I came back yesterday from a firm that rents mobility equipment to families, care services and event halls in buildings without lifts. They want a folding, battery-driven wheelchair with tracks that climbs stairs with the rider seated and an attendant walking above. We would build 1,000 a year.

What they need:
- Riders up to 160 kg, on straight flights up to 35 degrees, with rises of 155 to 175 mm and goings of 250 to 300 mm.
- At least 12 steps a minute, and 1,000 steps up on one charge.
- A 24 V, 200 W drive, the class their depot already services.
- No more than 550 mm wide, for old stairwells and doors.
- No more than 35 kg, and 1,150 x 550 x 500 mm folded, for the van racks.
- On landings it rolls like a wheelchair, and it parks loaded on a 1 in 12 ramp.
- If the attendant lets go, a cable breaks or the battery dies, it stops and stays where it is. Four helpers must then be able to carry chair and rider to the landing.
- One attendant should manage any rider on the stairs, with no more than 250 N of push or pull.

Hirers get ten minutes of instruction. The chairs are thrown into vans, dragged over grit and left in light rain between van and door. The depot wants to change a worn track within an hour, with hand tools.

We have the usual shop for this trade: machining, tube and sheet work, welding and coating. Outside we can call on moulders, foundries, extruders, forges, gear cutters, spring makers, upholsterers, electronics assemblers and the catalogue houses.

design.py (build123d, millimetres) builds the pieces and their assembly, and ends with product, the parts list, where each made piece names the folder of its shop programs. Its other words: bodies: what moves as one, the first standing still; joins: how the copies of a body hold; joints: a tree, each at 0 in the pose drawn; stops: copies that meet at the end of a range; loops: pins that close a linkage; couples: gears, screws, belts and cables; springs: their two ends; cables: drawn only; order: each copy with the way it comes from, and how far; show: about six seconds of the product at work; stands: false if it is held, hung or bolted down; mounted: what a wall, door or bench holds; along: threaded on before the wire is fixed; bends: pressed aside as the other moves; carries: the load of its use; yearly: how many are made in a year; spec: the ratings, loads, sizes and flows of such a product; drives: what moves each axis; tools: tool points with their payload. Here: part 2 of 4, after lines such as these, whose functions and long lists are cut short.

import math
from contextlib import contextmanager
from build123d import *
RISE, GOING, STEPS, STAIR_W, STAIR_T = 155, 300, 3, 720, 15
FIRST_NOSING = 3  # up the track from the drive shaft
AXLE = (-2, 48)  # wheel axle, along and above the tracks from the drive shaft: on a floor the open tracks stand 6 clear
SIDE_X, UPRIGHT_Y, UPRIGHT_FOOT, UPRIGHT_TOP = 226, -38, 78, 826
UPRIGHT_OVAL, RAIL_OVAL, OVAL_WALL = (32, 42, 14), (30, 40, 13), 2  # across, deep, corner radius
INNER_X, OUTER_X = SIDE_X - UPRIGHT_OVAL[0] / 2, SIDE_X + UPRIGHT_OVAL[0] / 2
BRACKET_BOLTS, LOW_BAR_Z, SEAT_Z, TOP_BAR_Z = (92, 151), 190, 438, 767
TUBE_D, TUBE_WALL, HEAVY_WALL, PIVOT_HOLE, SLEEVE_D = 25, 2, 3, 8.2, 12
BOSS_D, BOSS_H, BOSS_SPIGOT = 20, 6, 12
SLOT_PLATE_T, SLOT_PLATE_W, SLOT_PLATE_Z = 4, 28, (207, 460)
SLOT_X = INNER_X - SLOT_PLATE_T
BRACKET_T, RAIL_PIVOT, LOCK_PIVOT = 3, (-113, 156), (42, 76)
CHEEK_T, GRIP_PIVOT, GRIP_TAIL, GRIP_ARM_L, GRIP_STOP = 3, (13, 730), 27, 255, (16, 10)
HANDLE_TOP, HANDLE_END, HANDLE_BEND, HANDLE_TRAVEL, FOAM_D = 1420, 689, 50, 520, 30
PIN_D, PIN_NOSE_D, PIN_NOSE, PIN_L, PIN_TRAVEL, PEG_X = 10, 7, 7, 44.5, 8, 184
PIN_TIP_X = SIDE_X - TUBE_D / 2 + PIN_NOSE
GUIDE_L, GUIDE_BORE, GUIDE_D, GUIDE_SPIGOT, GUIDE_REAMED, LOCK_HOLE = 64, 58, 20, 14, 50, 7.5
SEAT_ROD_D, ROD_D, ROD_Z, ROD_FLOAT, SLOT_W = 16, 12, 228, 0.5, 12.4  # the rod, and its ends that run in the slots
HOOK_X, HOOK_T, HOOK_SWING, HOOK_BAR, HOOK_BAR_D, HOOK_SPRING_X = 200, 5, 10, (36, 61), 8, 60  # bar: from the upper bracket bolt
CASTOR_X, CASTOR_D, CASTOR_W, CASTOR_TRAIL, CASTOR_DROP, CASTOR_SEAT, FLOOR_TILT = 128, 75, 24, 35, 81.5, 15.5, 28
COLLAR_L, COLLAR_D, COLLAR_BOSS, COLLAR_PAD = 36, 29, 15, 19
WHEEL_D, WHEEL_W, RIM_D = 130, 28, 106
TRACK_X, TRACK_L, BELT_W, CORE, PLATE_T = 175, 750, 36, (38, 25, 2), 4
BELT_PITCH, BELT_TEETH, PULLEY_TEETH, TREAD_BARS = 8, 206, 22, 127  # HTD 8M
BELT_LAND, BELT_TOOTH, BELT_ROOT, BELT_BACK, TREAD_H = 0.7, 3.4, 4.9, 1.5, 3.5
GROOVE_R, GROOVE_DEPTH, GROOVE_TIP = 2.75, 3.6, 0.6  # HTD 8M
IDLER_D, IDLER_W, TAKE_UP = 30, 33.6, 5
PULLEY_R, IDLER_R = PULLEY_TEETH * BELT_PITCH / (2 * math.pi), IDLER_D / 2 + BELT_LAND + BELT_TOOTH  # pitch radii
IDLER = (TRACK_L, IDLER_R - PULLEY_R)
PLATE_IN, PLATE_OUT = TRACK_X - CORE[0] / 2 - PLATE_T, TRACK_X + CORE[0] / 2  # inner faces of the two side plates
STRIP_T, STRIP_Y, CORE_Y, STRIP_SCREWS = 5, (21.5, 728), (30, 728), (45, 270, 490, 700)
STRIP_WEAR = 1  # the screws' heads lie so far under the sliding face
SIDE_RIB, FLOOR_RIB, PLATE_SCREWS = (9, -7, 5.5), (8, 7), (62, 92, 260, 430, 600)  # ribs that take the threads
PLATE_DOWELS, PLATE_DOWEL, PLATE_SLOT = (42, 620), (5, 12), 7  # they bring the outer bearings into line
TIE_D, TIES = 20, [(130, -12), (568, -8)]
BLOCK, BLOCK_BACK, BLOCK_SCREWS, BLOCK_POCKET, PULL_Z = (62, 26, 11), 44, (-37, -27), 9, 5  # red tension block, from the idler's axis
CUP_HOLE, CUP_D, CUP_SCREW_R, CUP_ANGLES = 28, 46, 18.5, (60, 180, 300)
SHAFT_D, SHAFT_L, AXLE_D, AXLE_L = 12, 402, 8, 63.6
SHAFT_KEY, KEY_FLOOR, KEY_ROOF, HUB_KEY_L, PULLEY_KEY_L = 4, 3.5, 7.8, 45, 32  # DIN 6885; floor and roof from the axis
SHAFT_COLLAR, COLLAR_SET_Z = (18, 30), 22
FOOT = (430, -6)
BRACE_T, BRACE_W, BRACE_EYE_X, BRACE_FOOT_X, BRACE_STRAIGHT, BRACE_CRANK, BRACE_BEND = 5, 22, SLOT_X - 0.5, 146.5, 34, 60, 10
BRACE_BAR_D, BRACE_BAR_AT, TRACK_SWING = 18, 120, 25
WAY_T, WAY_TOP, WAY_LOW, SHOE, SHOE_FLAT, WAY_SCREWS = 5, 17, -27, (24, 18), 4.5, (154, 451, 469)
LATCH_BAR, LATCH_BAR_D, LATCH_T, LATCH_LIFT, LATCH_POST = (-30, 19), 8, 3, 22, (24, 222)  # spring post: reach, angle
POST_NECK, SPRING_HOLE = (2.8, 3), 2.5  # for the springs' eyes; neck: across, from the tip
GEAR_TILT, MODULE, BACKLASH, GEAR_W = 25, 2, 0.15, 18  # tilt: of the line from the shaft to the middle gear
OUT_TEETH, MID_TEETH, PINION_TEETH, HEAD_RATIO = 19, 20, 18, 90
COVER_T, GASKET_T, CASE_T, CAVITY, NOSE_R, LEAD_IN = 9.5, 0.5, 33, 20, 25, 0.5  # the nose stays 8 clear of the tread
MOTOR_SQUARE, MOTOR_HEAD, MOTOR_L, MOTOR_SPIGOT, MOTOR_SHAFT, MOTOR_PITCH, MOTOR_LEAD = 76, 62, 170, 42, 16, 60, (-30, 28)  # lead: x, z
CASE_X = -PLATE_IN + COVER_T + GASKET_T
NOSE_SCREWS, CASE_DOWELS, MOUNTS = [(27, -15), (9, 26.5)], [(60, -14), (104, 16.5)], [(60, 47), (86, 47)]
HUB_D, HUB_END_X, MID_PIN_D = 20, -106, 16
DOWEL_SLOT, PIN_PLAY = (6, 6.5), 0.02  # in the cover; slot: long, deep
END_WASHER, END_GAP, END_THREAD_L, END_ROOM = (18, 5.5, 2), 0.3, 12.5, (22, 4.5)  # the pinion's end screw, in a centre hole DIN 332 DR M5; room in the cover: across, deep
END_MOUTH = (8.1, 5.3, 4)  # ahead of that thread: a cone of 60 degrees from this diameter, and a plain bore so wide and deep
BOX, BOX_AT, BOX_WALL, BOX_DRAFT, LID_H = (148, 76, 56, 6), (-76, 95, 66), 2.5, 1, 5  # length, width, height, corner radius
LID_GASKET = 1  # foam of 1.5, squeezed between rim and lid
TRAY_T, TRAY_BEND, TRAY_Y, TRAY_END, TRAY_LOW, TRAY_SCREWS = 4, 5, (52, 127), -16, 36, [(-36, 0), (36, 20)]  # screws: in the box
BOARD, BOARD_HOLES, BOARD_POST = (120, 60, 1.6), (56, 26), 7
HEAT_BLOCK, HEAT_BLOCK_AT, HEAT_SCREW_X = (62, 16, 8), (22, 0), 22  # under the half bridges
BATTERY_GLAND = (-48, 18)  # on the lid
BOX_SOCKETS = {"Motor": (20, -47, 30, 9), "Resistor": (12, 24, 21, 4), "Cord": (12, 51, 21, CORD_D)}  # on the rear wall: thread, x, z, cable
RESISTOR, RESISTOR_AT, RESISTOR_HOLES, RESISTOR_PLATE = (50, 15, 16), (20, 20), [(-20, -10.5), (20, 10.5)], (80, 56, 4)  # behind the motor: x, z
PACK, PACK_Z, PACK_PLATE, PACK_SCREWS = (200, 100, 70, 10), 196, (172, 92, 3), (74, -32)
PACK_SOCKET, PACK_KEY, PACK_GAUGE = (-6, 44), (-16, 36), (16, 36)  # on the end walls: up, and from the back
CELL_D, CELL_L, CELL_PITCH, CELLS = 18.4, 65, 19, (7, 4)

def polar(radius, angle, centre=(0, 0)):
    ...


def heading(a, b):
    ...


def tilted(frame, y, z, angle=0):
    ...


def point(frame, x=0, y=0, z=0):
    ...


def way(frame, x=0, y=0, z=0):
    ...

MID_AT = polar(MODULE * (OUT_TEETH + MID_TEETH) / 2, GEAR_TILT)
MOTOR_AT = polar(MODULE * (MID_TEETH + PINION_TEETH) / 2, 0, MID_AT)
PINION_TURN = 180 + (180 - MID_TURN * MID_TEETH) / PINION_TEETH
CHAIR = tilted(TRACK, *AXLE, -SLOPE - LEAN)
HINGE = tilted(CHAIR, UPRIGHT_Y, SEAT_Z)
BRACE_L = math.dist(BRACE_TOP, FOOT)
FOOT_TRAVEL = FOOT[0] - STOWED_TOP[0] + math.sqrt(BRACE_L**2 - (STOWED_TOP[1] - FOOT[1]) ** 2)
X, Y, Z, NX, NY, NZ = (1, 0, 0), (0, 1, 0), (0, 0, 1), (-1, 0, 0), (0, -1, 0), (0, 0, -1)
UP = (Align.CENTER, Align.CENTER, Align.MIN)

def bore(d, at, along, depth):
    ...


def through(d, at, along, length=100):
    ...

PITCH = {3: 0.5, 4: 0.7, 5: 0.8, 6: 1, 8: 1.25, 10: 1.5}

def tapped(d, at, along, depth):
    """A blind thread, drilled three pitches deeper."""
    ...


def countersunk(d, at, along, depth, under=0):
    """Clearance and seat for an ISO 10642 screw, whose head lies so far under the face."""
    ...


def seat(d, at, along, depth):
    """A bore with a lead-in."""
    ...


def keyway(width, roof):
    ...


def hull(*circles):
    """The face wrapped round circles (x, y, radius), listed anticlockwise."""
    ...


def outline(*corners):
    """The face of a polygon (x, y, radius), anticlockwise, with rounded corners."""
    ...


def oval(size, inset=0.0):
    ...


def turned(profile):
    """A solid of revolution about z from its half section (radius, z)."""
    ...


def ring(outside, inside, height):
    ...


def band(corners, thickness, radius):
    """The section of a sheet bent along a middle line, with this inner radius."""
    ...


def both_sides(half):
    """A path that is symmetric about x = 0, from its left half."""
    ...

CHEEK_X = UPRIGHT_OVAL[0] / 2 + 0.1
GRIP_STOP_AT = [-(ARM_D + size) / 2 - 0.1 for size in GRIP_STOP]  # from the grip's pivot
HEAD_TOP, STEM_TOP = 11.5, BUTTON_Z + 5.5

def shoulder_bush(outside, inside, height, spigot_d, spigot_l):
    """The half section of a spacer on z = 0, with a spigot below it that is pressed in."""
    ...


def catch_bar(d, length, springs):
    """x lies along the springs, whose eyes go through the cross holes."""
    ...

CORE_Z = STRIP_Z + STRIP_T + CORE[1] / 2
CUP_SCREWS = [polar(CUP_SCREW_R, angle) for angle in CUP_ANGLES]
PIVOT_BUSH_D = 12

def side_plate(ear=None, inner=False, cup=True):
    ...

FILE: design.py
def outer_plate(side):
    """Dowelled and screwed on, so that the endless belt comes off sideways. The dowel by the bearing places it, and the far one stands in a slot."""
    with BuildPart() as plate:
        add(side_plate(hull((0, 0, PULLEY_R - 2), (40, 4, 16), (*AXLE, 14))))
        through(PIVOT_BUSH_D + 0.2, (*AXLE, 0), Z)
        for y in PLATE_SCREWS:
            countersunk(4, (y, FOOT[1], PLATE_T * (side > 0)), (0, 0, -side), PLATE_T)
        through(PLATE_DOWEL[0], (PLATE_DOWELS[0], FOOT[1], 0), Z)
        with BuildSketch(), Locations((PLATE_DOWELS[1], FOOT[1])):
            SlotOverall(PLATE_SLOT, PLATE_DOWEL[0])
        extrude(amount=PLATE_T, mode=Mode.SUBTRACT)
    return plate.part


def make_outer_plate_left():
    return outer_plate(-1)


def make_outer_plate_right():
    return outer_plate(1)


def make_inner_plate_right():
    return side_plate(inner=True)


def make_inner_plate_left():
    with BuildPart() as plate:
        add(side_plate(hull((40, 10, 10), (170, 10, 10), (*MOUNTS[1], 10), (*MOUNTS[0], 10)), inner=True, cup=False))
        for at in MOUNTS:
            through(6.6, (*at, 0), Z)
    return plate.part


CORE_IN = [size / 2 - CORE[2] for size in CORE[:2]]
RIB_X = CORE[0] / 2 - SIDE_RIB[0]
CORE_HOLLOW = both_sides([(-FLOOR_RIB[0] / 2, FLOOR_RIB[1] - CORE[1] / 2), (-FLOOR_RIB[0] / 2, -CORE_IN[1]), (-CORE_IN[0], -CORE_IN[1]), (-CORE_IN[0], SIDE_RIB[1]),
                          (-RIB_X, SIDE_RIB[1]), (-RIB_X, SIDE_RIB[2]), (-CORE_IN[0], SIDE_RIB[2]), (-CORE_IN[0], CORE_IN[1])])
CORE_THREADS = [(4, side, TRACK_L + y, IDLER[1]) for y in BLOCK_SCREWS for side in (-1, 1)]  # size, side, y, z
CORE_THREADS += [(4, 1, y, FOOT[1]) for y in PLATE_SCREWS] + [(6, -1, y, FOOT[1]) for y in WAY_SCREWS]


def make_track_core_right():
    with BuildPart() as core:
        with BuildSketch(Plane.XZ.offset(-CORE_Y[1])):
            Rectangle(*CORE[:2])
            Polygon(*CORE_HOLLOW[::-1], align=None, mode=Mode.SUBTRACT)
        extrude(amount=CORE_Y[1] - CORE_Y[0])
        for y in STRIP_SCREWS:
            bore(4, (0, y, -CORE[1] / 2), Z, FLOOR_RIB[1])
        for d, side, y, z in CORE_THREADS:
            bore(d, (side * CORE[0] / 2, y, z - CORE_Z), (-side, 0, 0), SIDE_RIB[0])
        for y in PLATE_DOWELS:
            bore(PLATE_DOWEL[0], (CORE[0] / 2, y, FOOT[1] - CORE_Z), NX, SIDE_RIB[0])
    return core.part


def make_track_core_left():
    with BuildPart() as core:
        add(make_track_core_right())
        mirror(about=Plane.YZ, mode=Mode.REPLACE)
    return core.part


def make_tie_tube():
    return ring(TIE_D, TIE_D - 2 * TUBE_WALL, 2 * PLATE_IN)


STRIP_BEVEL = 45


def make_slide_strip():
    with BuildPart() as strip:
        with BuildSketch(Plane.YZ):  # ramps lead the belt's teeth on
            with Locations((sum(STRIP_Y) / 2, STRIP_T / 2)):
                Trapezoid(STRIP_Y[1] - STRIP_Y[0], STRIP_T, 90 - STRIP_BEVEL, rotation=180)
        extrude(amount=BELT_W / 2, both=True)
        for y in STRIP_SCREWS:
            countersunk(4, (0, y, 0), Z, STRIP_T, STRIP_WEAR)
    return strip.part


BEARINGS = {"608": (8, 12.5, 22, 7), "6901": (12, 15.8, 24, 6), "6804": (20, 23.8, 32, 7)}  # bore, inner ring, outside, width
SEATS = {kind: size[2] - 0.01 for kind, size in BEARINGS.items()}  # M7
CUP_SEAT, CUP_LIP = BEARINGS["6901"][3] - PLATE_T, 1.5
BEARING_CUP = [(12.3, -PLATE_T), (CUP_HOLE / 2 - 0.35, -PLATE_T), (CUP_HOLE / 2 - 0.05, 0.3 - PLATE_T), (CUP_HOLE / 2 - 0.05, 0), (CUP_D / 2, 0), (CUP_D / 2, CUP_SEAT),
               (CUP_HOLE / 2, CUP_SEAT), (CUP_HOLE / 2, CUP_SEAT + CUP_LIP), (10, CUP_SEAT + CUP_LIP), (10, CUP_SEAT), (SEATS["6901"] / 2, CUP_SEAT),
               (SEATS["6901"] / 2, 0.3 - PLATE_T)]


def make_bearing_cup():
    with BuildPart() as cup:
        add(turned(BEARING_CUP))
        for at in CUP_SCREWS:
            through(4.5, (*at, 0), Z)
    return cup.part


BRACKET_X = INNER_X - BRACKET_T
BUSH_HEAD = BRACKET_X - PLATE_OUT - PLATE_T - 0.4
PIVOT_BUSH = [(4.1, 0), (10, 0), (10, BUSH_HEAD), (PIVOT_BUSH_D / 2, BUSH_HEAD), (PIVOT_BUSH_D / 2, BUSH_HEAD + PLATE_T + 0.5), (PIVOT_BUSH_D / 2 - 0.3, BUSH_HEAD + PLATE_T + 0.8),
              (4.1, BUSH_HEAD + PLATE_T + 0.8)]


def make_pivot_bush():
    return turned(PIVOT_BUSH)


def pulley_face():
    outside = PULLEY_R - BELT_LAND
    with BuildSketch() as face:
        Circle(outside)
        with PolarLocations(outside - GROOVE_DEPTH + 2 * GROOVE_R, PULLEY_TEETH):
            SlotCenterToCenter(2 * GROOVE_R, 2 * GROOVE_R, mode=Mode.SUBTRACT)
        fillet([v for v in face.vertices() if math.hypot(v.X, v.Y) > outside - 0.01], GROOVE_TIP)
    return face.sketch


def make_drive_pulley():
    with BuildPart() as pulley:
        extrude(pulley_face(), BELT_W / 2, both=True)
        for side in (-1, 1):
            seat(SHAFT_D, (0, 0, side * BELT_W / 2), (0, 0, -side), BELT_W)
        keyway(SHAFT_KEY, KEY_ROOF)
        bore(5, (0, 0, 0), X, PULLEY_R)  # set screw, on the key
    return pulley.part


HUB_FROM_X, SHAFT_R = BELT_W / 2 - TRACK_X, SHAFT_D / 2 - 0.01
KEYSEATS = [(-TRACK_X, PULLEY_KEY_L), ((HUB_FROM_X + HUB_END_X) / 2, HUB_KEY_L), (TRACK_X, PULLEY_KEY_L)]


def make_drive_shaft():
    """Hardened and tempered. At the peak torque the hub's key presses with 150 MPa, and each pulley's with 110."""
    with BuildPart() as shaft:
        Cylinder(SHAFT_R, SHAFT_L)
        chamfer(shaft.edges().filter_by(GeomType.CIRCLE), 0.8)
        with BuildSketch(Plane.YZ.offset(KEY_FLOOR)):
            for z, length in KEYSEATS:
                with Locations((0, z)):
                    SlotOverall(length, SHAFT_KEY, rotation=90)
        extrude(amount=SHAFT_KEY, mode=Mode.SUBTRACT)
    return shaft.part


def make_shaft_collar():
    """With the left pulley it holds the shaft endways on the output gear."""
    with BuildPart() as collar:
        Cylinder(SHAFT_COLLAR[0] / 2, SHAFT_COLLAR[1], align=UP)
        seat(SHAFT_D, (0, 0, 0), Z, SHAFT_COLLAR[1])
        bore(4, (0, 0, COLLAR_SET_Z), X, SHAFT_COLLAR[0])
    return collar.part


IDLER_HALF = [(8.5, IDLER_W / 2 - 7), (SEATS["608"] / 2, IDLER_W / 2 - 7), (SEATS["608"] / 2, IDLER_W / 2 - 0.3), (11.3, IDLER_W / 2),
              (IDLER_D / 2 - 0.5, IDLER_W / 2), (IDLER_D / 2, IDLER_W / 2 - 0.5)]
IDLER_ROLLER = [(r, -z) for r, z in IDLER_HALF] + IDLER_HALF[::-1]


def make_idler_roller():
    return turned(IDLER_ROLLER)


PULL_X = CORE[0] / 2 + PLATE_T + PULL_Z


def make_idler_axle():
    with BuildPart() as axle:
        Cylinder(AXLE_D / 2 - 0.01, AXLE_L)
        chamfer(axle.edges().filter_by(GeomType.CIRCLE), 0.4)
        for side in (-1, 1):
            through(4, (0, 0, side * PULL_X), X)
    return axle.part


BLOCK_NOSE, PULL_SEAT, BLOCK_SEAT = BLOCK[0] - BLOCK_BACK, 13.5, 6.5
BLOCK_OUTLINE = [(-BLOCK_BACK, -BLOCK[1] / 2, 8), (BLOCK_NOSE, -BLOCK[1] / 2, 8), (BLOCK_NOSE, BLOCK[1] / 2, 8), (-BLOCK_BACK, BLOCK[1] / 2, 8)]
BLOCK_SLOT = (-18, TAKE_UP + AXLE_D / 2)


def make_tension_block():
    """The screw in its nose draws the idler's axle along the pocket."""
    with BuildPart() as block:
        extrude(outline(*BLOCK_OUTLINE), BLOCK[2])
        chamfer(block.faces().sort_by(Axis.Z)[-1].edges(), 1)
        with BuildSketch():
            with Locations((sum(BLOCK_SLOT) / 2, 0)):
                SlotOverall(BLOCK_SLOT[1] - BLOCK_SLOT[0], AXLE_D + 0.2)
        extrude(amount=BLOCK_POCKET, mode=Mode.SUBTRACT)
        bore(4.5, (0, 0, PULL_Z), X, BLOCK_NOSE)
        bore(8, (PULL_SEAT, 0, PULL_Z), X, BLOCK_NOSE)
        for x in BLOCK_SCREWS:
            through(4.5, (x, 0, 0), Z)
            bore(8, (x, 0, BLOCK_SEAT), Z, BLOCK[2])
    return block.part


# ================================================================ brace and latch
BRACE_PATH = [(BRACE_EYE_X - BRACE_T / 2, -15), (BRACE_EYE_X - BRACE_T / 2, BRACE_STRAIGHT), (BRACE_FOOT_X - BRACE_T / 2, BRACE_STRAIGHT + BRACE_CRANK),
              (BRACE_FOOT_X - BRACE_T / 2, BRACE_L + BRACE_W / 2)]
BRACE_EYE_R = -BRACE_PATH[0][1]
BRACE_HOLES = [(0, BOSS_D + 0.3), (BRACE_BAR_AT, 6.6), (BRACE_L, ROD_D + 0.4)]


def make_brace_strut():
    with BuildPart() as strut:
        with BuildSketch():
            add(band(BRACE_PATH, BRACE_T, BRACE_BEND))
        extrude(amount=BRACE_EYE_R, both=True)
        with BuildSketch(Plane.YZ):
            Circle(BRACE_EYE_R)
            add(hull((0, 0, BRACE_W / 2), (BRACE_L, 0, BRACE_W / 2)))
            for y, d in BRACE_HOLES:
                with Locations((y, 0)):
                    Circle(d / 2, mode=Mode.SUBTRACT)
        extrude(amount=OUTER_X, mode=Mode.INTERSECT)
    return strut.part


WAY_X, WAY_ENDS = PLATE_IN - WAY_T, (FOOT[0] - FOOT_TRAVEL, FOOT[0])
WAY_FRONT, WAY_BACK = WAY_ENDS[0] + LATCH_BAR[0] - 9.5, WAY_SCREWS[-1] + 10


def make_brace_guide():
    with BuildPart() as guide:
        with BuildSketch():
            add(outline((WAY_SCREWS[0] - 8, WAY_LOW, 6), (WAY_BACK, WAY_LOW, 6), (WAY_BACK, WAY_TOP, 6), (WAY_FRONT, WAY_TOP, 2), (WAY_FRONT, 3, 2), (WAY_SCREWS[0] - 8, 3, 2)))
            with Locations((sum(WAY_ENDS) / 2, FOOT[1])):
                RectangleRounded(FOOT_TRAVEL + SHOE[0] + 0.1, SHOE[1] + 0.3, 2, mode=Mode.SUBTRACT)
            for y in WAY_ENDS:  # notches for stowed and open, on arcs about the latch's pivot
                with Locations((y, FOOT[1])):
                    rest = heading((0, 0), LATCH_BAR)
                    SlotArc(Edge.make_circle(math.hypot(*LATCH_BAR), start_angle=rest - 2 * LATCH_LIFT, end_angle=rest - 0.6), LATCH_BAR_D + 0.8, mode=Mode.SUBTRACT)
        extrude(amount=WAY_T)
        for y in WAY_SCREWS:
            through(6.6, (y, FOOT[1], 0), Z)
    return guide.part


SHOE_T = WAY_T - 0.3
FOOT_ROD_L, LATCH_BAR_L, LATCH_X = 2 * PLATE_IN - 0.6, 2 * PLATE_IN - 1, BRACE_FOOT_X - BRACE_T - LATCH_T - 0.5


def make_foot_rod():
    with BuildPart() as rod:
        Cylinder(ROD_D / 2, FOOT_ROD_L)
        through(4, (0, 0, 0), (*polar(1, LATCH_POST[1]), 0))
        with Locations(*[(0, SHOE_FLAT, side * FOOT_ROD_L / 2) for side in (-1, 1)]):  # the shoes keep it from turning
            Box(ROD_D, ROD_D, 2 * SHOE_T, align=(Align.CENTER, Align.MIN, Align.CENTER), mode=Mode.SUBTRACT)
    return rod.part


def make_brace_shoe():
    with BuildPart() as shoe:
        with BuildSketch():
            RectangleRounded(*SHOE, 3)
            Circle(ROD_D / 2 - 0.04, mode=Mode.SUBTRACT)
            with Locations((0, SHOE_FLAT)):
                Rectangle(ROD_D, 2, align=(Align.CENTER, Align.MIN))
        extrude(amount=SHOE_T)
    return shoe.part


def make_latch_link():
    with BuildPart() as link:
        with BuildSketch():
            add(hull((0, 0, 10), (*LATCH_BAR, 7)))
        extrude(amount=LATCH_T)
        through(ROD_D + 0.4, (0, 0, 0), Z)
        through(LATCH_BAR_D + 0.2, (*LATCH_BAR, 0), Z)
    return link.part


def make_latch_bar():
    return catch_bar(LATCH_BAR_D, LATCH_BAR_L, (0,))


# ================================================================ gearbox: drawn with x along the tracks, y above them, and z as the chair's x
GEAR_X = CASE_X + 1  # the gears' left faces
GEAR_ROOM = [(*at, MODULE * (teeth + 2) / 2 + 1) for at, teeth in (((0, 0), OUT_TEETH), (MID_AT, MID_TEETH), (MOTOR_AT, PINION_TEETH))]
MOTOR_HOLES = [(i * MOTOR_PITCH / 2, j * MOTOR_PITCH / 2) for i, j in ((-1, -1), (1, -1), (1, 1), (-1, 1))]
MOTOR_SCREWS = [(MOTOR_AT[0] + u, MOTOR_AT[1] + v) for u, v in MOTOR_HOLES]
CASE_SCREWS, SEAL, HUB_BEARING = MOTOR_SCREWS + NOSE_SCREWS, (28, 4), "6804"
CASE_CORNERS = [(0, 0, NOSE_R), *[(*at, (MOTOR_SQUARE - MOTOR_PITCH) / 2 + 1) for at in MOTOR_SCREWS[1:]]]
PIN_SEAT, DOWEL_SEAT, CASE_THREAD, MOTOR_THREAD, COVER_SPIGOT, COVER_HOLE, NEEDLE_D, NEEDLE_W = 6, 6, 12, 15, 2.5, 25, 22, 16
NEEDLE_SEAT, PINION_BORE = NEEDLE_D - 0.02, MOTOR_SHAFT
DOWEL_LINE = heading(*CASE_DOWELS)


def gear_room():
    with BuildSketch() as room:
        for u, v, radius in GEAR_ROOM:
            with Locations((u, v)):
                Circle(radius)
    return room.sketch


def make_gear_case():
    with BuildPart() as case:
        extrude(hull(*CASE_CORNERS), CASE_T)
        extrude(gear_room(), CAVITY, mode=Mode.SUBTRACT)
        seat(SEATS[HUB_BEARING], (0, 0, CAVITY), Z, BEARINGS[HUB_BEARING][3])
        seat(SEAL[0], (0, 0, CASE_T), NZ, CASE_T)
        bore(MID_PIN_D, (*MID_AT, CAVITY), Z, PIN_SEAT)
        seat(MOTOR_SPIGOT, (*MOTOR_AT, CASE_T), NZ, CASE_T)
        for at in CASE_SCREWS:
            tapped(5, (*at, 0), Z, CASE_THREAD)
        for at in MOTOR_SCREWS:  # the motor comes off from its own side, with the gearbox in place
            through(5 - PITCH[5], (*at, 0), Z)
            bore(5, (*at, CASE_T), NZ, MOTOR_THREAD)
        for at in CASE_DOWELS:
            bore(4, (*at, 0), Z, DOWEL_SEAT)
            bore(3.8, (*at, 0), Z, DOWEL_SEAT + 1)
    return case.part


def make_gear_cover():
    """The first dowel places it, and the second, in a slot along their line, keeps it from turning."""
    with BuildPart() as cover:
        extrude(hull(*CASE_CORNERS), COVER_T)
        with Locations((0, 0, -COVER_SPIGOT)):  # pilot in the track plate
            Cylinder(CUP_HOLE / 2 - 0.05, COVER_SPIGOT, align=UP)
        seat(SEATS[HUB_BEARING], (0, 0, COVER_T), NZ, BEARINGS[HUB_BEARING][3])
        through(COVER_HOLE, (0, 0, 0), Z)
        bore(MID_PIN_D + PIN_PLAY, (*MID_AT, COVER_T), NZ, PIN_SEAT)
        bore(END_ROOM[0], (*MOTOR_AT, COVER_T), NZ, END_ROOM[1])
        for at in CASE_SCREWS:
            countersunk(5, (*at, 0), Z, COVER_T)
        for at in MOUNTS:
            through(6, (*at, 0), Z)
        through(4, (*CASE_DOWELS[0], 0), Z)
        with BuildSketch(Plane.XY.offset(COVER_T)), Locations(CASE_DOWELS[1]):
            SlotOverall(DOWEL_SLOT[0], 4, rotation=DOWEL_LINE)
        extrude(amount=-DOWEL_SLOT[1], mode=Mode.SUBTRACT)
    return cover.part


def make_gasket():
    with BuildPart() as gasket:
        extrude(hull(*CASE_CORNERS), GASKET_T)
        extrude(gear_room(), GASKET_T, mode=Mode.SUBTRACT)
        for at in CASE_SCREWS + CASE_DOWELS:
            through(5.5, (*at, 0), Z)
    return gasket.part


def gear_face(teeth):
    """Involute teeth of 20 degrees, one of them on the x axis."""
    pitch, pressure = MODULE * teeth / 2, math.radians(20)
    base, root, tip = pitch * math.cos(pressure), pitch - 1.25 * MODULE, pitch + MODULE

    def half(radius):
        roll = math.acos(base / max(radius, base))
        return math.degrees((math.pi * MODULE / 2 - BACKLASH) / (2 * pitch) + math.tan(pressure) - pressure - math.tan(roll) + roll)

    rim = [(root, half(base) + math.degrees(0.4 * MODULE / root)), (root + 0.2 * MODULE, half(base) + math.degrees(0.08 * MODULE / root)), (base, half(base)),
           (pitch, half(pitch)), (tip, half(tip))]
    tooth = [(r, -a) for r, a in rim] + [(tip, 0)] + rim[::-1] + [(root, 180 / teeth)]
    spots = [polar(r, a + 360 * k / teeth) for k in range(teeth) for r, a in tooth]
    return Face(Wire([Edge.make_three_point_arc(*(spots + spots)[k:k + 3]) for k in range(0, len(spots), 2)]))


HUB_FROM, HUB_START, HUB_L, HUB_SHOULDER = HUB_FROM_X - GEAR_X, -GEAR_X - PLATE_IN + COVER_T, HUB_END_X - GEAR_X, 23.5
HUB_STOP = CAVITY - 1.3  # 0.3 of end float
OUTPUT_HUB = [(SHAFT_D / 2, HUB_FROM), (HUB_D / 2 - 0.5, HUB_FROM), (HUB_D / 2, HUB_FROM + 0.5), (HUB_D / 2, HUB_START), (HUB_SHOULDER / 2, HUB_START),
              (HUB_SHOULDER / 2, HUB_STOP), (HUB_D / 2, HUB_STOP), (HUB_D / 2, HUB_L - 2), (HUB_D / 2 - 0.8, HUB_L), (SHAFT_D / 2, HUB_L)]


def make_output_gear():
    with BuildPart() as gear:
        extrude(gear_face(OUT_TEETH), GEAR_W)
        add(turned(OUTPUT_HUB))
        seat(SHAFT_D, (0, 0, HUB_FROM), Z, HUB_L - HUB_FROM)
        keyway(SHAFT_KEY, KEY_ROOF)
    return gear.part


def make_middle_gear():
    with BuildPart() as gear:
        extrude(gear_face(MID_TEETH), GEAR_W)
        seat(NEEDLE_SEAT, (0, 0, GEAR_W), NZ, GEAR_W)  # for the needle bearing HK1616
    return gear.part


PINION_KEY, PINION_KEY_FLOOR, PINION_KEY_ROOF = 5, MOTOR_SHAFT / 2 - 3, MOTOR_SHAFT / 2 + 2.3  # DIN 6885


def make_pinion():
    """It slides onto the motor's keyed shaft, and an end screw clamps it to the shoulder, so no press loads the motor's bearings."""
    with BuildPart() as gear:
        extrude(gear_face(PINION_TEETH), GEAR_W)
        seat(PINION_BORE, (0, 0, GEAR_W), NZ, GEAR_W)
        keyway(PINION_KEY, PINION_KEY_ROOF)
    return gear.part


# ================================================================ controller and battery
TRAY_X = -PLATE_IN - PLATE_T - TRAY_T / 2
TRAY_PATH = [(TRAY_END, BOX_AT[2] - TRAY_T / 2), (TRAY_X, BOX_AT[2] - TRAY_T / 2), (TRAY_X, TRAY_LOW)]
BOSS_IN, LID_SCREW_GRIP = 6.5, 12
HEAT_SCREWS = [(HEAT_BLOCK_AT[0] + side * HEAT_SCREW_X, HEAT_BLOCK_AT[1]) for side in (-1, 1)]
TRAY_THREADS = [(BOX_AT[0] + x, BOX_AT[1] + y, BOX_AT[2]) for x, y in TRAY_SCREWS + HEAT_SCREWS]


def make_controller_tray():
    """It is also the bridges' heat sink."""
    with BuildPart() as tray:
        with BuildSketch(Plane.XZ.offset(-TRAY_Y[1])):
            add(band(TRAY_PATH, TRAY_T, TRAY_BEND))
        extrude(amount=TRAY_Y[1] - TRAY_Y[0], dir=NY)
        for at in MOUNTS:
            through(6.6, (TRAY_X, *at), X, 10)
        for at in TRAY_THREADS:
            through(4, at, Z, 10)
    return tray.part


def make_heat_block():
    """It stands on the tray, and reaches through the case's floor to a gap pad under the board."""
    with BuildPart() as block:
        Box(*HEAT_BLOCK, align=UP)
        for side in (-1, 1):
            countersunk(4, (side * HEAT_SCREW_X, 0, HEAT_BLOCK[2]), NZ, HEAT_BLOCK[2])
    return block.part


def make_resistor_plate():
    """Drawn about the resistor's middle."""
    with BuildPart() as plate:
        with BuildSketch():
            with Locations((0, RESISTOR[1] + 2)):
                RectangleRounded(*RESISTOR_PLATE[:2], 5, align=(Align.CENTER, Align.MAX))
        extrude(amount=RESISTOR_PLATE[2])
        for at in RESISTOR_HOLES:
            through(3, (*at, 0), Z)
    return plate.part


def corners(size):
    return [(i * (size[0] / 2 - BOSS_IN), j * (size[1] / 2 - BOSS_IN)) for i in (-1, 1) for j in (-1, 1)]


def drafted(size, inset, floor):
    """The solid of a housing from its rim down to this height."""
    with BuildPart() as block:
        with BuildSketch(Plane.XY.offset(size[2])):
            add(oval(size, inset))
        extrude(amount=floor - size[2], taper=BOX_DRAFT)
    return block.part


def on_wall(size, out, along, z):
    """A place on a housing's drafted wall, with z pointing out of it and x along it."""
    reach = size[out[1] != 0] / 2 - (size[2] - z) * math.tan(math.radians(BOX_DRAFT))
    at = (out[0] * reach, along, z) if out[0] else (along, out[1] * reach, z)
    return Location(Plane(at, x_dir=(out[1], -out[0], 0), z_dir=(*out[:2], -math.tan(math.radians(BOX_DRAFT)))))


def wall_hole(d, place):
    through(d, point(place), way(place, *Z), 4 * BOX_WALL)


def without_columns(size, room, z, height, radii):
    """A housing's room, less the screw columns that fill its corners."""
    with BuildPart() as rest:
        add(room)
        with Locations(*[(*at, z) for at in corners(size)]):
            Cone(*radii, height, align=UP, mode=Mode.SUBTRACT)
    return rest.solids().sort_by(SortBy.VOLUME)[-1]


def tub_room(size):
    with BuildPart() as room:
        add(without_columns(size, drafted(size, BOX_WALL, BOX_WALL), BOX_WALL, size[2] - BOX_WALL, (5.7, 5)))
        fillet(room.faces().sort_by(Axis.Z)[0].edges(), BOX_WALL / 2)  # where the walls meet the floor
        with Locations(*[(*at, size[2] - LID_SCREW_GRIP) for at in corners(size)]):
            Cone(1.1, 1.25, LID_SCREW_GRIP, align=UP)
    return room.part


def tub(size):
    with BuildPart() as body:
        add(drafted(size, 0, 0))
        fillet(body.faces().sort_by(Axis.Z)[0].edges(), 1.5)
        add(tub_room(size), mode=Mode.SUBTRACT)
        with Locations(*corners(size)):  # the columns are cored from below
            Cone(3.1, 2.5, size[2] - LID_SCREW_GRIP, align=UP, mode=Mode.SUBTRACT)
    return body.part


def lid_room(size):
    with BuildPart() as room:
        extrude(oval(size, BOX_WALL), LID_H - BOX_WALL, taper=1)
    return without_columns(size, room.part, 0, LID_H - BOX_WALL, (5, 5.1))


def lid(size):
    with BuildPart() as body:
        extrude(oval(size), LID_H, taper=3)
        fillet(body.faces().sort_by(Axis.Z)[-1].edges(), 2)
        add(lid_room(size), mode=Mode.SUBTRACT)
        for at in corners(size):
            through(3.2, (*at, 0), Z)
            bore(6, (*at, LID_H - BOX_WALL), Z, BOX_WALL)
    return body.part


BOARD_SCREWS = [(i * BOARD_HOLES[0], j * BOARD_HOLES[1]) for i in (-1, 1) for j in (-1, 1)]
BOX_PLACES = {name: on_wall(BOX, Y, x, z) for name, (_, x, z, _) in BOX_SOCKETS.items()}
BOX_HOLES = [(BOX_SOCKETS[name][0] + 0.2, place) for name, place in BOX_PLACES.items()]
PACK_PLACES = SOCKET_PLACE, KEY_PLACE, GAUGE_PLACE = on_wall(PACK, NX, *PACK_SOCKET), on_wall(PACK, X, *PACK_KEY), on_wall(PACK, X, *PACK_GAUGE)

CELL_BLOCK = (CELLS[0] * CELL_PITCH + 2, CELLS[1] * CELL_PITCH + 2, CELL_L + 1)


def make_controller_case(drilled=True):
    with BuildPart() as case:
        add(tub(BOX))
        for at in BOARD_SCREWS:
            with Locations((*at, BOX_WALL)):
                Cone(3.1, 2.9, BOARD_POST, align=UP)
            bore(2.3, (*at, BOX_WALL), Z, BOARD_POST)
        for at in TRAY_SCREWS:
            through(4.5, (*at, 0), Z, 10)
        with Locations(HEAT_BLOCK_AT):
            Box(HEAT_BLOCK[0] + 0.4, HEAT_BLOCK[1] + 0.4, BOX_WALL, align=UP, mode=Mode.SUBTRACT)
        for d, place in BOX_HOLES if drilled else ():
            wall_hole(d, place)
    return case.part


def make_controller_lid():
    with BuildPart() as cover:
        add(lid(BOX))
        through(16.2, (*BATTERY_GLAND, 0), Z)
    return cover.part


def make_controller_board():
    with BuildPart() as board:
        with BuildSketch():
            RectangleRounded(*BOARD[:2], 2)
            with GridLocations(2 * BOARD_HOLES[0], 2 * BOARD_HOLES[1], 2, 2):
                Circle(1.6, mode=Mode.SUBTRACT)
        extrude(amount=BOARD[2])
    return board.part


def make_battery_case(drilled=True):
    with BuildPart() as case:
        add(tub(PACK))
        for side in (-1, 1):
            with BuildSketch(Plane.XY.offset(BOX_WALL)):  # ribs that locate the cells
                with Locations((side * (CELL_BLOCK[0] / 2 + 0.9), 0)):
                    Rectangle(1.6, 40)
                with Locations((0, side * (CELL_BLOCK[1] / 2 + 0.9))):
                    Rectangle(90, 1.6)
            extrude(amount=6, taper=1)
            with Locations((side * PACK_SCREWS[0], PACK_SCREWS[1], BOX_WALL)):
                Cone(5.8, 5.6, 9, align=UP)
            bore(6, (side * PACK_SCREWS[0], PACK_SCREWS[1], 0), Z, 9.5)
        for place in PACK_PLACES if drilled else ():
            wall_hole(20.2, place)
    return case.part


def make_battery_lid():
    return lid(PACK)


# ================================================================ springs: wire, outside, active coils, free length, fitted length, ends
# The catches' springs have full eyes, 6.4 inside: one lies in the neck of a post, the other goes through the bar's cross hole.
HOOK_POST, LATCH_TIP, EYE_GAP = (0, HOOK_BAR[1]), polar(LATCH_POST[0] - POST_NECK[1], LATCH_POST[1]), 2.7
SPRINGS = {"pin": (0.8, 9, 9, 36, GUIDE_BORE - INNER_X + PIN_TIP_X - PIN_L, "closed"),
           "button": (0.9, 12, 4, 21, STEM_TOP - COLLAR_PAD - 1.2, "closed"),
           "hook": (0.8, 8, 13, 24, HOOK_BAR[0] - 2 * EYE_GAP - HOOK_BAR_D / 2 + 2, "hooks"),
           "latch": (0.8, 8, 13, 24, round(math.dist(LATCH_TIP, LATCH_BAR) - 2 * EYE_GAP - LATCH_BAR_D / 2 + 2, 1), "hooks")}


def coil(wire, outside, _coils, _free, fitted, _ends):
    return ring(outside, outside - 2 * wire, fitted)


def make_pin_spring():
    return coil(*SPRINGS["pin"])


def make_button_spring():
    return coil(*SPRINGS["button"])


def make_hook_spring():
    return coil(*SPRINGS["hook"])


def make_latch_spring():
    return coil(*SPRINGS["latch"])


# ================================================================ bought parts
def hexagon(across, z, height, mode=Mode.ADD):
    extrude(Face(Wire.make_polygon([(*polar(across / math.sqrt(3), 60 * k), z) for k in range(6)])), height, dir=Z, mode=mode)


def domed_screw(d, length, head_d, head_h, key, tip):
    with BuildPart() as screw:
        with BuildSketch(Plane.XZ):
            with BuildLine():
                Polyline((0.2 * head_d, head_h), (0, head_h), (0, -length), (d / 2 - tip[0], -length), (d / 2, tip[1] - length), (d / 2, 0), (head_d / 2, 0), (head_d / 2, 0.2 * head_h))
                ThreePointArc((head_d / 2, 0.2 * head_h), (0.38 * head_d, 0.7 * head_h), (0.2 * head_d, head_h))
            make_face()
        revolve(axis=Axis.Z)
        hexagon(key, 0.4 * head_h, head_h, Mode.SUBTRACT)
    return screw.part


def button_screw(d, length):
    return domed_screw(d, length, {3: 5.7, 4: 7.6, 5: 9.5, 6: 10.5, 8: 14, 10: 17.5}[d], 0.55 * d, 0.62 * d, (0.08 * d, 0.08 * d))


def tapping_screw(d, length):
    return domed_screw(d, length, 1.89 * d, 0.83 * d, 0.6 * d, (0.4 * d, 0.8 * d))


def cap_screw(d, length):
    head = 0.75 * d + 0.5
    with BuildPart() as screw:
        add(turned([(0, -length), (0.4 * d, -length), (d / 2, 0.1 * d - length), (d / 2, 0), (head, 0), (head, 0.9 * d), (0.9 * head, d), (0, d)]))
        hexagon(0.75 * d, 0.45 * d, d, Mode.SUBTRACT)
    return screw.part


def set_screw(d, length):
    with BuildPart() as screw:
        add(turned([(0, -length), (0.38 * d, -length), (d / 2, 0.12 * d - length), (d / 2, 0), (0, 0)]))
        hexagon(d / 2, -0.39 * length, length, Mode.SUBTRACT)
    return screw.part


def sunk_screw(d, length):
    with BuildPart() as screw:
        add(turned([(0, -length), (0.4 * d, -length), (d / 2, 0.1 * d - length), (d / 2, -0.62 * d), (1.12 * d, 0), (0, 0)]))
        hexagon(0.6 * d, -0.44 * d, d, Mode.SUBTRACT)
    return screw.part


LOCK_NUTS = {6: (10, 5.2, 7), 8: (13, 6.8, 9.2), 10: (16, 8.4, 11.4)}  # across flats, thread, over all


def lock_nut(d):
    across, thread, height = LOCK_NUTS[d]
    with BuildPart() as nut:
        hexagon(across, 0, thread)
        with Locations((0, 0, thread)):
            Cone(0.47 * across, 0.4 * across, height - thread, align=UP)
        through(d, (0, 0, 0), Z)
    return nut.part


def panel_nut(d, across, height):
    with BuildPart() as nut:
        hexagon(across, 0, height)
        through(d, (0, 0, 0), Z)
    return nut.part


def spring_pin(d, length):
    with BuildPart() as pin:
        Cylinder(d / 2, length)
        chamfer(pin.edges().filter_by(GeomType.CIRCLE), 0.1 * d)
        through(0.6 * d, (0, 0, 0), Z)
        Box(0.12 * d, d, length, align=(Align.CENTER, Align.MAX, Align.CENTER), mode=Mode.SUBTRACT)
    return pin.part


def spring_post(length):
    neck = length / 2 - POST_NECK[1]
    return turned([(0, -length / 2), (1.6, -length / 2), (2, 0.6 - length / 2), (2, neck - 0.8), (POST_NECK[0] / 2, neck - 0.4), (POST_NECK[0] / 2, neck + 0.4), (2, neck + 0.8),
                   (2, length / 2), (0, length / 2)])


def nylon_spacer(*size):
    return turned(shoulder_bush(*size))


def dowel(d, length):
    with BuildPart() as pin:
        Cylinder(d / 2, length, align=UP)
        chamfer(pin.edges().filter_by(GeomType.CIRCLE), 0.1 * d)
    return pin.part


def bearing_ring(kind, outer):
    bore_d, race, outside, width = BEARINGS[kind]
    return ring(outside, race + 0.2, width) if outer else ring(race, bore_d, width)


def thumb_screw():
    return turned([(0, -10), (2.5, -10), (2.5, 0), (5, 0), (5, 7.5), (10, 7.5), (10, 11.5), (0, 11.5)])


def heat_insert():
    return turned([(2.5, -8), (3, -8), (3, 0), (2.5, 0)])


def hole_plug():
    return turned([(0, -3.2), (4.8, -3.2), (5.45, -OVAL_WALL), (5.05, -OVAL_WALL), (5.05, 0), (6.5, 0), (6.2, 1), (0, 1.4)])


def tube_plug(size, hollow):
    with BuildPart() as plug:
        extrude(oval(size), 3)
        fillet(plug.faces().sort_by(Axis.Z)[-1].edges(), 1.5)
        extrude(oval(hollow, -0.02), -6)
        extrude(oval(hollow, 2), -6, mode=Mode.SUBTRACT)
    return plug.part


def round_plug(d, wall):
    shank = d / 2 - wall + 0.02
    return turned([(0, 0), (shank - 2, 0), (shank - 2, -7), (shank, -7), (shank, 0), (d / 2, 0), (d / 2 - 1, 2), (0, 2)])


def cord_bush():
    return turned([(2, -TUBE_D - 1), (3.02, -TUBE_D - 1), (3.02, 0), (3.9, 0), (3.9, 1), (2, 1)])


def gland(d, across, height, cable):
    with BuildPart() as body:
        add(turned([(cable / 2, -8), (d / 2, -8), (d / 2, 5.5), (0.56 * across, 5.5), (0.56 * across, height - 6), (0.4 * across, height), (cable / 2, height)]))
        hexagon(across, 0, 3.5)
        through(cable, (0, 0, 0), Z)
    return body.part


def small_switch(head, tabs):
    """M12 x 0.75 barrel behind a head of this half section."""
    with BuildPart() as switch:
        add(turned([(0, -12), (5, -12), (5, -9), (6, -9), (6, 0), *head]))
        with GridLocations(4.4, 4.4, 2, tabs // 2), Locations((0, 0, -15)):
            Box(0.6, 2, 3, align=UP)
    return switch.part


def push_switch():
    return small_switch([(7, 0), (7, 1), (6.3, 2), (5, 2), (4.5, 1.2), (0, 1.2)], 4)  # sunk in its bezel, so that a leaning hand doesn't press it


def stop_switch():
    return small_switch([(7, 0), (7, 2), (4.5, 2), (4.5, 6), (9, 6), (9, 9), (6.5, 11.2), (0, 12)], 2)


def panel_unit(depth, d=20):
    """A threaded barrel behind a bezel, with two tabs."""
    with BuildPart() as unit:
        add(turned([(0, -depth), (d / 2 - 1, -depth), (d / 2 - 1, -10), (d / 2, -10), (d / 2, 0), (d / 2 + 2, 0), (d / 2 + 2, 2), (d / 2 + 1, 3), (0, 3)]))
        with Locations((-d / 5, 0, -depth - 4), (d / 5, 0, -depth - 4)):
            Box(0.8, 0.24 * d, 4, align=UP)
    return unit.part


def charge_gauge():
    with BuildPart() as gauge:
        add(panel_unit(14))
        with GridLocations(3, 0, 5, 1), Locations((0, 0, 2.5)):
            Box(2, 7, 1, align=UP, mode=Mode.SUBTRACT)
    return gauge.part


def key_switch():
    with BuildPart() as switch:
        add(panel_unit(18))
        with BuildSketch(Plane.XZ):
            with Locations((0, 7)):
                Rectangle(7, 8)
            with Locations((0, 18)):
                RectangleRounded(20, 16, 6)
        extrude(amount=1.2, both=True)
    return switch.part


def panel_socket(d):
    with BuildPart() as socket:
        add(panel_unit(14, d))
        bore(d - 4, (0, 0, 3), NZ, 12)
    return socket.part


def elbow(d):
    """Where the cable leaves an angled plug, along its x."""
    return d + 4, 0, 10 + 0.4 * d


def angled_plug(d, cable):
    with BuildPart() as plug:
        add(turned([(0, -9), (d / 2 - 2, -9), (d / 2 - 2, 3), (d / 2 + 1.5, 3), (d / 2 + 1.5, 9), (d / 2, 10), (d / 2, 9 + 0.8 * d), (d / 2 - 2, 11 + 0.8 * d), (0, 11 + 0.8 * d)]))
        with Locations(Plane(elbow(d), z_dir=NX)):
            Cylinder(cable / 2 + 2, d + 4, align=UP)
        bore(cable, elbow(d), NX, 8)
    return plug.part


RESISTOR_FOOT, RESISTOR_LUG = 2, 8


def brake_resistor():
    with BuildPart() as resistor:
        Box(*RESISTOR, align=UP)
        chamfer(resistor.edges().filter_by(Axis.X).group_by(Axis.Z)[-1], 3)
        with Locations(*RESISTOR_HOLES):
            Box(10, 8, RESISTOR_FOOT, align=UP)
        with Locations((0, 0, RESISTOR[2] / 2)):
            Box(RESISTOR[0] + 2 * RESISTOR_LUG, 4, 1)
        for at in RESISTOR_HOLES:
            through(3.2, (*at, 0), Z)
    return resistor.part


def gap_pad():
    with BuildPart() as pad:
        Box(*HEAT_BLOCK[:2], BOX_WALL + BOARD_POST - HEAT_BLOCK[2], align=UP)
    return pad.part


PLUG_L, BATTERY_LEAD = 22, 7


def power_plug():
    return turned([(0, -9), (8, -9), (8, 3), (11.5, 3), (11.5, 12), (9, 13), (6, PLUG_L), (BATTERY_LEAD / 2, PLUG_L), (BATTERY_LEAD / 2, 14), (0, 14)])


PACK_BOARD = (120, 60, 3)


def cell_pack():
    with BuildPart() as pack:
        with GridLocations(CELL_PITCH, CELL_PITCH, *CELLS):
            Cylinder(CELL_D / 2, CELL_BLOCK[2], align=UP)
        with Locations((0, 0, 0), (0, 0, CELL_BLOCK[2] - 8)):  # cell holders
            Box(*CELL_BLOCK[:2], 8, align=UP)
        with Locations((0, 0, CELL_BLOCK[2])):  # protection board
            Box(*PACK_BOARD, align=UP)
    return pack.part


def foam_pad():
    with BuildPart() as pad:
        Box(100, 50, PACK[2] + LID_GASKET + LID_H - 2 * BOX_WALL - CELL_BLOCK[2] - PACK_BOARD[2], align=UP)
    return pad.part


def lid_gasket(size):
    """It follows the housing's rim, and goes round the lid's screws."""
    with BuildPart() as gasket:
        with BuildSketch():
            add(oval(size))
            add(oval(size, BOX_WALL), mode=Mode.SUBTRACT)
            with Locations(*corners(size)):
                Circle(4.8)
                Circle(1.6, mode=Mode.SUBTRACT)
        extrude(amount=LID_GASKET)
    return gasket.part


MOTOR_X = CASE_X + CASE_T
MOTOR_TIP = GEAR_X + END_GAP - MOTOR_X


def gearmotor():
    """z runs from the flange to the brake's cap."""
    with BuildPart() as motor:
        extrude(oval((MOTOR_SQUARE, MOTOR_SQUARE, 9)), MOTOR_HEAD)  # planetary head
        with BuildSketch(Plane.XY.offset(MOTOR_HEAD)):
            add(oval((MOTOR_SQUARE - 2, MOTOR_SQUARE - 2, 16)))
        extrude(amount=MOTOR_L - MOTOR_HEAD - 14)
        with BuildSketch(Plane.XY.offset(MOTOR_L - 14)):
            add(oval((MOTOR_SQUARE, MOTOR_SQUARE, 16)))
        extrude(amount=14)
        fillet(motor.faces().sort_by(Axis.Z)[-1].edges(), 6)
        with Locations((0, 0, -3)):
            Cylinder(MOTOR_SPIGOT / 2 - 0.02, 3, align=UP)
        bore(MOTOR_SHAFT + 4.1, (0, 0, -3), Z, 20)
        for at in MOTOR_HOLES:  # its screws lie in grooves along the corners
            bore(5.5, (*at, 0), Z, MOTOR_HEAD)
            bore(10, (*at, MOTOR_HEAD), Z, MOTOR_L)
    return motor.part


def motor_output():
    end, shoulder, journal = MOTOR_TIP, GEAR_X + GEAR_W - MOTOR_X, MOTOR_SHAFT / 2 - 0.01
    with BuildPart() as shaft:
        add(turned([(0, end), (journal - LEAD_IN, end), (journal, end + LEAD_IN), (journal, shoulder), (MOTOR_SHAFT / 2 + 2, shoulder),
                    (MOTOR_SHAFT / 2 + 2, 17), (0, 17)]))
        with Locations((*polar(PINION_KEY_FLOOR + PINION_KEY / 2, PINION_TURN), end)):
            Box(PINION_KEY, PINION_KEY, GEAR_W, rotation=(0, 0, PINION_TURN), align=UP, mode=Mode.SUBTRACT)
        tapped(5, (0, 0, end), Z, END_THREAD_L)
        bore(END_MOUTH[1], (0, 0, end), Z, END_MOUTH[2])
        with Locations((0, 0, end)):
            Cone(END_MOUTH[0] / 2, 0, END_MOUTH[0] / 2 / math.tan(math.radians(30)), align=UP, mode=Mode.SUBTRACT)
    return shaft.part


def parallel_key(size, length, form):
    with BuildPart() as key:
        with BuildSketch():
            (SlotOverall if form == "A" else Rectangle)(length, size)
        extrude(amount=size)
    return key.part


def shaft_seal():
    lip, case = HUB_D / 2, SEAL[0] / 2
    return turned([(lip, 0), (case, 0), (case, SEAL[1]), (case - 1.2, SEAL[1]), (case - 1.2, 1.2), (lip + 1.3, 1.2), (lip + 1.3, 3.4), (lip, 3.4)])


BELT_TURN = 2 * math.degrees(math.atan2(PULLEY_R - IDLER_R, TRACK_L))
BELT_ARCS = [((0, 0), PULLEY_R, 90 - BELT_TURN, 180 + BELT_TURN), (IDLER, IDLER_R, 270, 180 - BELT_TURN)]
BELT_L = 2 * TRACK_L + sum(radius * math.radians(sweep) for _, radius, _, sweep in BELT_ARCS)


def on_belt(along, out):
    """The place so far along the belt's pitch line, and so far outside it."""
    along %= BELT_L
    for centre, radius, start, sweep in BELT_ARCS:
        if along <= radius * math.radians(sweep):
            return polar(radius + out, start + math.degrees(along / radius), centre)
        along -= radius * math.radians(sweep)
        if along <= TRACK_L:
            return polar(along, start + sweep + 90, polar(radius + out, start + sweep, centre))
        along -= TRACK_L


def track_belt():
    bar = [(-4, BELT_BACK), (-3, BELT_BACK + TREAD_H), (3, BELT_BACK + TREAD_H), (4, BELT_BACK)]
    tooth = [(-BELT_ROOT / 2, -BELT_LAND), (0, -BELT_LAND - BELT_TOOTH), (BELT_ROOT / 2, -BELT_LAND)]
    first_bar, first_tooth = PULLEY_R * math.radians(180 + BELT_TURN) + FIRST_NOSING, PULLEY_R * math.radians(90 + BELT_TURN + GEAR_TILT)
    bars, teeth = ([[on_belt(first + k * BELT_L / count + along, out) for along, out in form] for k in range(count)]
                   for first, count, form in ((first_bar, TREAD_BARS, bar), (first_tooth, BELT_TEETH, tooth)))
    inside = [edge for this, following in zip(teeth, teeth[1:] + teeth[:1]) for edge in (Edge.make_three_point_arc(*this), Edge.make_line(this[-1], following[0]))]
    with BuildPart() as belt:
        extrude(Face(Wire.make_polygon(sum(bars, [])), [Wire(inside)]), BELT_W, dir=Z)
    return belt.part


def wheel_centre():
    half = [(8, WHEEL_W / 2 - 7), (SEATS["608"] / 2, WHEEL_W / 2 - 7), (SEATS["608"] / 2, WHEEL_W / 2), (16, WHEEL_W / 2), (18, 9), (36, 9), (37, 10.5), (40, 10.5),
            (41, 9), (RIM_D / 2 - 5, 9), (RIM_D / 2 - 3, WHEEL_W / 2 - 1), (RIM_D / 2, WHEEL_W / 2 - 1)]
    return turned([(r, -z) for r, z in half] + half[::-1])


def tyre(outside, inside, width, shoulder):
    with BuildPart() as tread:
        Cylinder(outside / 2, width)
        fillet(tread.edges().filter_by(GeomType.CIRCLE), shoulder)
        through(inside, (0, 0, 0), Z)
    return tread.part


CASTOR_RIM, CASTOR_HEAD = 54, 18
FORK_ROWS = [(-7, 48, -24, 26, 22), (-19, 54, -24, 50, 22), (-31, 55, -14, 65, 19), (-43, 54, 4, 73, 16), (-55, 52, 19, 77, 14), (-67, 50, 25, 77, 13),
             (-79, 46, 29, 73, 11), (-91, 40, 40, 62, 8)]  # z, width, front, back, corner
FORK_COVER, FORK_COVER_X = [(CASTOR_TRAIL + 5, CASTOR_SEAT - CASTOR_DROP - 2, 14), (34, -36, 11)], 28.5


def castor_head():
    return turned([(5.1, -CASTOR_HEAD), (15, -CASTOR_HEAD), (15, -6.9), (23, -6.9), (23, -2), (21, 0), (5.1, 0)])


def castor_fork():
    with BuildPart() as fork:
        for z, width, front, back, corner in FORK_ROWS:
            with BuildSketch(Plane.XY.offset(z)):
                with Locations((0, (front + back) / 2)):
                    RectangleRounded(width, back - front, corner)
        loft()
        with BuildSketch(Plane.XY.offset(FORK_ROWS[1][0])):  # seam under the crown
            with Locations((0, sum(FORK_ROWS[1][2:4]) / 2)):
                Rectangle(2 * CASTOR_D, 2 * CASTOR_D)
                RectangleRounded(FORK_ROWS[1][1] - 2, FORK_ROWS[1][3] - FORK_ROWS[1][2] - 2, FORK_ROWS[1][4] - 1, mode=Mode.SUBTRACT)
        extrude(amount=1, mode=Mode.SUBTRACT)
        with BuildSketch(Plane.YZ):  # side covers, over the axle's ends
            add(hull(*FORK_COVER))
        extrude(amount=FORK_COVER_X, both=True)
        fillet([edge for face in fork.faces().filter_by(Plane.YZ) if abs(face.center().X) > FORK_COVER_X - 0.1 for edge in face.edges()], 0.4)
        with BuildSketch(Plane.XZ.offset(-CASTOR_TRAIL)):  # open to the front, a fender behind
            with Locations((0, -CASTOR_HEAD)):
                RectangleRounded(CASTOR_W + 8, 100, 9, align=(Align.CENTER, Align.MAX))
        extrude(amount=80, mode=Mode.SUBTRACT)
        through(CASTOR_D + 4, (0, CASTOR_TRAIL, CASTOR_SEAT - CASTOR_DROP), X, CASTOR_W + 8)
        through(30.2, (0, 0, 0), Z, 2 * CASTOR_HEAD + 10)
        with Locations(Plane((0, CASTOR_TRAIL, CASTOR_SEAT - CASTOR_DROP), z_dir=X)):
            Cylinder(5, 51)
    return fork.part


def castor_centre():
    half = [(5.05, CASTOR_W / 2 + 3.8), (9, CASTOR_W / 2 + 3.8), (CASTOR_RIM / 2 - 3, CASTOR_W / 2 + 1), (CASTOR_RIM / 2, CASTOR_W / 2)]
    return turned([(r, -z) for r, z in half] + half[::-1])


def stairs():
    edge = [spot for k in range(STEPS) for spot in ((k * GOING, k * RISE), (k * GOING, (k + 1) * RISE))]
    edge.append((STEPS * GOING, STEPS * RISE))
    under = [(min(y + STAIR_T, STEPS * GOING), max(z - STAIR_T, 0)) for y, z in edge[::-1]]
    with BuildPart() as flight:
        with BuildSketch(Plane.YZ):
            Polygon(*(edge + under)[::-1], align=None)
        extrude(amount=STAIR_W / 2, both=True)
    return flight.part


# ================================================================ assembly, in its order
SIDES = {-1: "left", 1: "right"}
PLACES, BODIES, JOINS, ORDER = {}, {"stairs": []}, [], [[]]


def along(frame, at, z, x=None):
    return frame * Location(Plane(at, z_dir=z, x_dir=x))


def flat(frame, x, y=0, z=0, turn=0):
    """The place of what is drawn in the chair's side view."""
    return along(tilted(frame, y, z, turn), (x, 0, 0), X, Y)


def sheet(frame, side, x, thickness, y=0, z=0):
    """The same for a plate whose inner face lies x from the middle."""
    return flat(frame, x if side > 0 else -x - thickness, y, z)


def outward(frame, side, x, y=0, z=0):
    return along(frame, (side * x, y, z), (side, 0, 0), (0, side, 0))


def inward(frame, side, x, y=0, z=0):
    return along(frame, (side * x, y, z), (-side, 0, 0), (0, -side, 0))


def between(frame, x, a, b, gap):
    """The place of a spring that runs from a pin at a toward one at b."""
    return along(frame, (x, *polar(gap, heading(a, b), a)), (0, *polar(1, heading(a, b))))


def book(piece, body, at):
    PLACES.setdefault(piece, []).append(at)
    BODIES.setdefault(body, []).append(f"{piece}-{len(PLACES[piece])}")
    return BODIES[body][-1]


def fit(piece, body, at, come=None, travel=40, unit=(), step=None, **joins):
    """Books a copy, the other parts of its bought unit, its joins and its step; it comes along its own z unless another way is given."""
    copies = [book(piece, body, at)] + [book(other, on, at) for other, on in unit]
    ORDER[-1].append({"put": copies, **(step or {"from": come or way(at, *Z), "travel": travel})})
    JOINS.extend([copies[0], other, kind] for kind, others in joins.items() for other in others)
    return copies[0]


@contextmanager
def group(name, come=None, travel=60, **step):
    ORDER.append([])
    yield
    steps = ORDER.pop()
    ORDER[-1] += [{"group": name, "steps": steps}, {"put": ["@" + name], **({"from": come, "travel": travel} if come else {}), **step}]


def bearing(kind, at, come, outer_body, inner_body, housing):
    return fit(f"Bearing {kind} outer ring", outer_body, at, way(at, *come), 20, [(f"Bearing {kind} inner ring", inner_body)], press=[housing])


def bolt(d, length, body, frame, side, head_x, nut_x, *at):
    """A button-head screw from outside, and its lock nut."""
    screw = fit(f"Screw M{d}x{length}", body, outward(frame, side, head_x, *at), travel=length + 5)
    fit(f"Lock nut M{d}", body, inward(frame, side, nut_x, *at), travel=16)
    return screw


def panel_part(piece, nut, body, place, wall=BOX_WALL, opening=None):
    """opening: the way out of the housing, if the nut must come in round a corner."""
    fit(piece, body, place)
    fit(nut, body, along(place, (0, 0, -wall), NZ), travel=21, step=opening and {"path": [way(place, 0, 0, -21), opening]})


def screw_lid(body, frame, size):
    for at in corners(size):
        fit("Tapping screw 2.9x13", body, frame * Pos(*at, size[2] + LID_GASKET + LID_H - BOX_WALL), travel=20)


FORWARD, BACKWARD, UPWARD, DOWNWARD = (way(CHAIR, *to) for to in (NY, Y, Z, NZ))
POSTS = tilted(CHAIR, UPRIGHT_Y, 0)
HOOK, WOUND = tilted(POSTS, 0, BRACKET_BOLTS[1]), {"in_place": "wound"}
BRACKET_OUT, FORK_OUT = OUTER_X + BRACKET_T, CHEEK_X + CHEEK_T
UPRIGHTS = ["Upright left-1", "Upright right-1"]


def upright_with_fittings(s):
    upright = fit(f"Upright {SIDES[s]}", "back", POSTS * Pos(s * SIDE_X, 0, 0))
    fit("Pin guide", "back", outward(POSTS, s, INNER_X - GUIDE_L, 0, TOP_BAR_Z), (-s, 0, 0), weld=[upright])
    with group(f"{SIDES[s]} slot plate", (-s, 0, 0)):
        plate = fit("Slot plate", "back", sheet(POSTS, s, SLOT_X, SLOT_PLATE_T), weld=[upright])
        fit("Seat boss", "back", inward(HINGE, s, SLOT_X), weld=[plate])  # the bead is dressed flush


def seam_tape(body, frame, at, z, x, sling):
    fit("Seam tape", body, along(frame, at, z, x), step=WOUND, sew=[sling])


# Screws that have no lock nut and go into metal are set with thread locker, the tension screws too; only the thumb screws are not.
# back frame, TIG welded
upright_with_fittings(-1)
fit("Top crossbar", "back", POSTS * Pos(0, 0, TOP_BAR_Z), X, 90, weld=UPRIGHTS)
fit("Low crossbar", "back", flat(POSTS, -INNER_X, 0, LOW_BAR_Z), weld=UPRIGHTS)
with group("right upright", X, 90):
    upright_with_fittings(1)
for s, upright in zip(SIDES, UPRIGHTS):
    fork = CHAIR * Pos(s * SIDE_X, *GRIP_PIVOT)
    with group(f"grip fork {SIDES[s]}", BACKWARD):
        stop = fit("Grip stop", "back", flat(fork, 0, *GRIP_STOP_AT))
        for to in SIDES:
            fit("Grip cheek", "back", sheet(fork, to, CHEEK_X, CHEEK_T), (to, 0, 0), weld=[stop, upright])
PACK_FRAME = along(POSTS, (0, -TUBE_D / 2 - PACK_PLATE[2], PACK_Z), NY, X)
fit("Battery plate", "back", PACK_FRAME * Pos(0, 0, -PACK_PLATE[2]), weld=["Low crossbar-1"])

# handle locks and rear handle
for (s, side), upright in zip(SIDES.items(), UPRIGHTS):
    fit("Pin spring", "back", outward(POSTS, s, INNER_X - GUIDE_BORE, 0, TOP_BAR_Z), travel=100)
    pin = fit("Lock pin", f"{side} lock pin", outward(POSTS, s, PIN_TIP_X - PIN_L, 0, TOP_BAR_Z), travel=80)
    fit("Socket screw M4x20", f"{side} lock pin", along(POSTS, (s * PEG_X, 0, TOP_BAR_Z - RAIL_OVAL[0] / 2 - 1), NZ), glue=[pin])  # thread locker
    fit("Hole plug", "back", outward(POSTS, s, OUTER_X, 0, TOP_BAR_Z), snap=[upright])
    fit("Upright plug", "back", along(POSTS, (s * SIDE_X, 0, UPRIGHT_FOOT), NZ, X), press=[upright])
POD_FRAME = POSTS * Pos(0, 0, HANDLE_TOP)
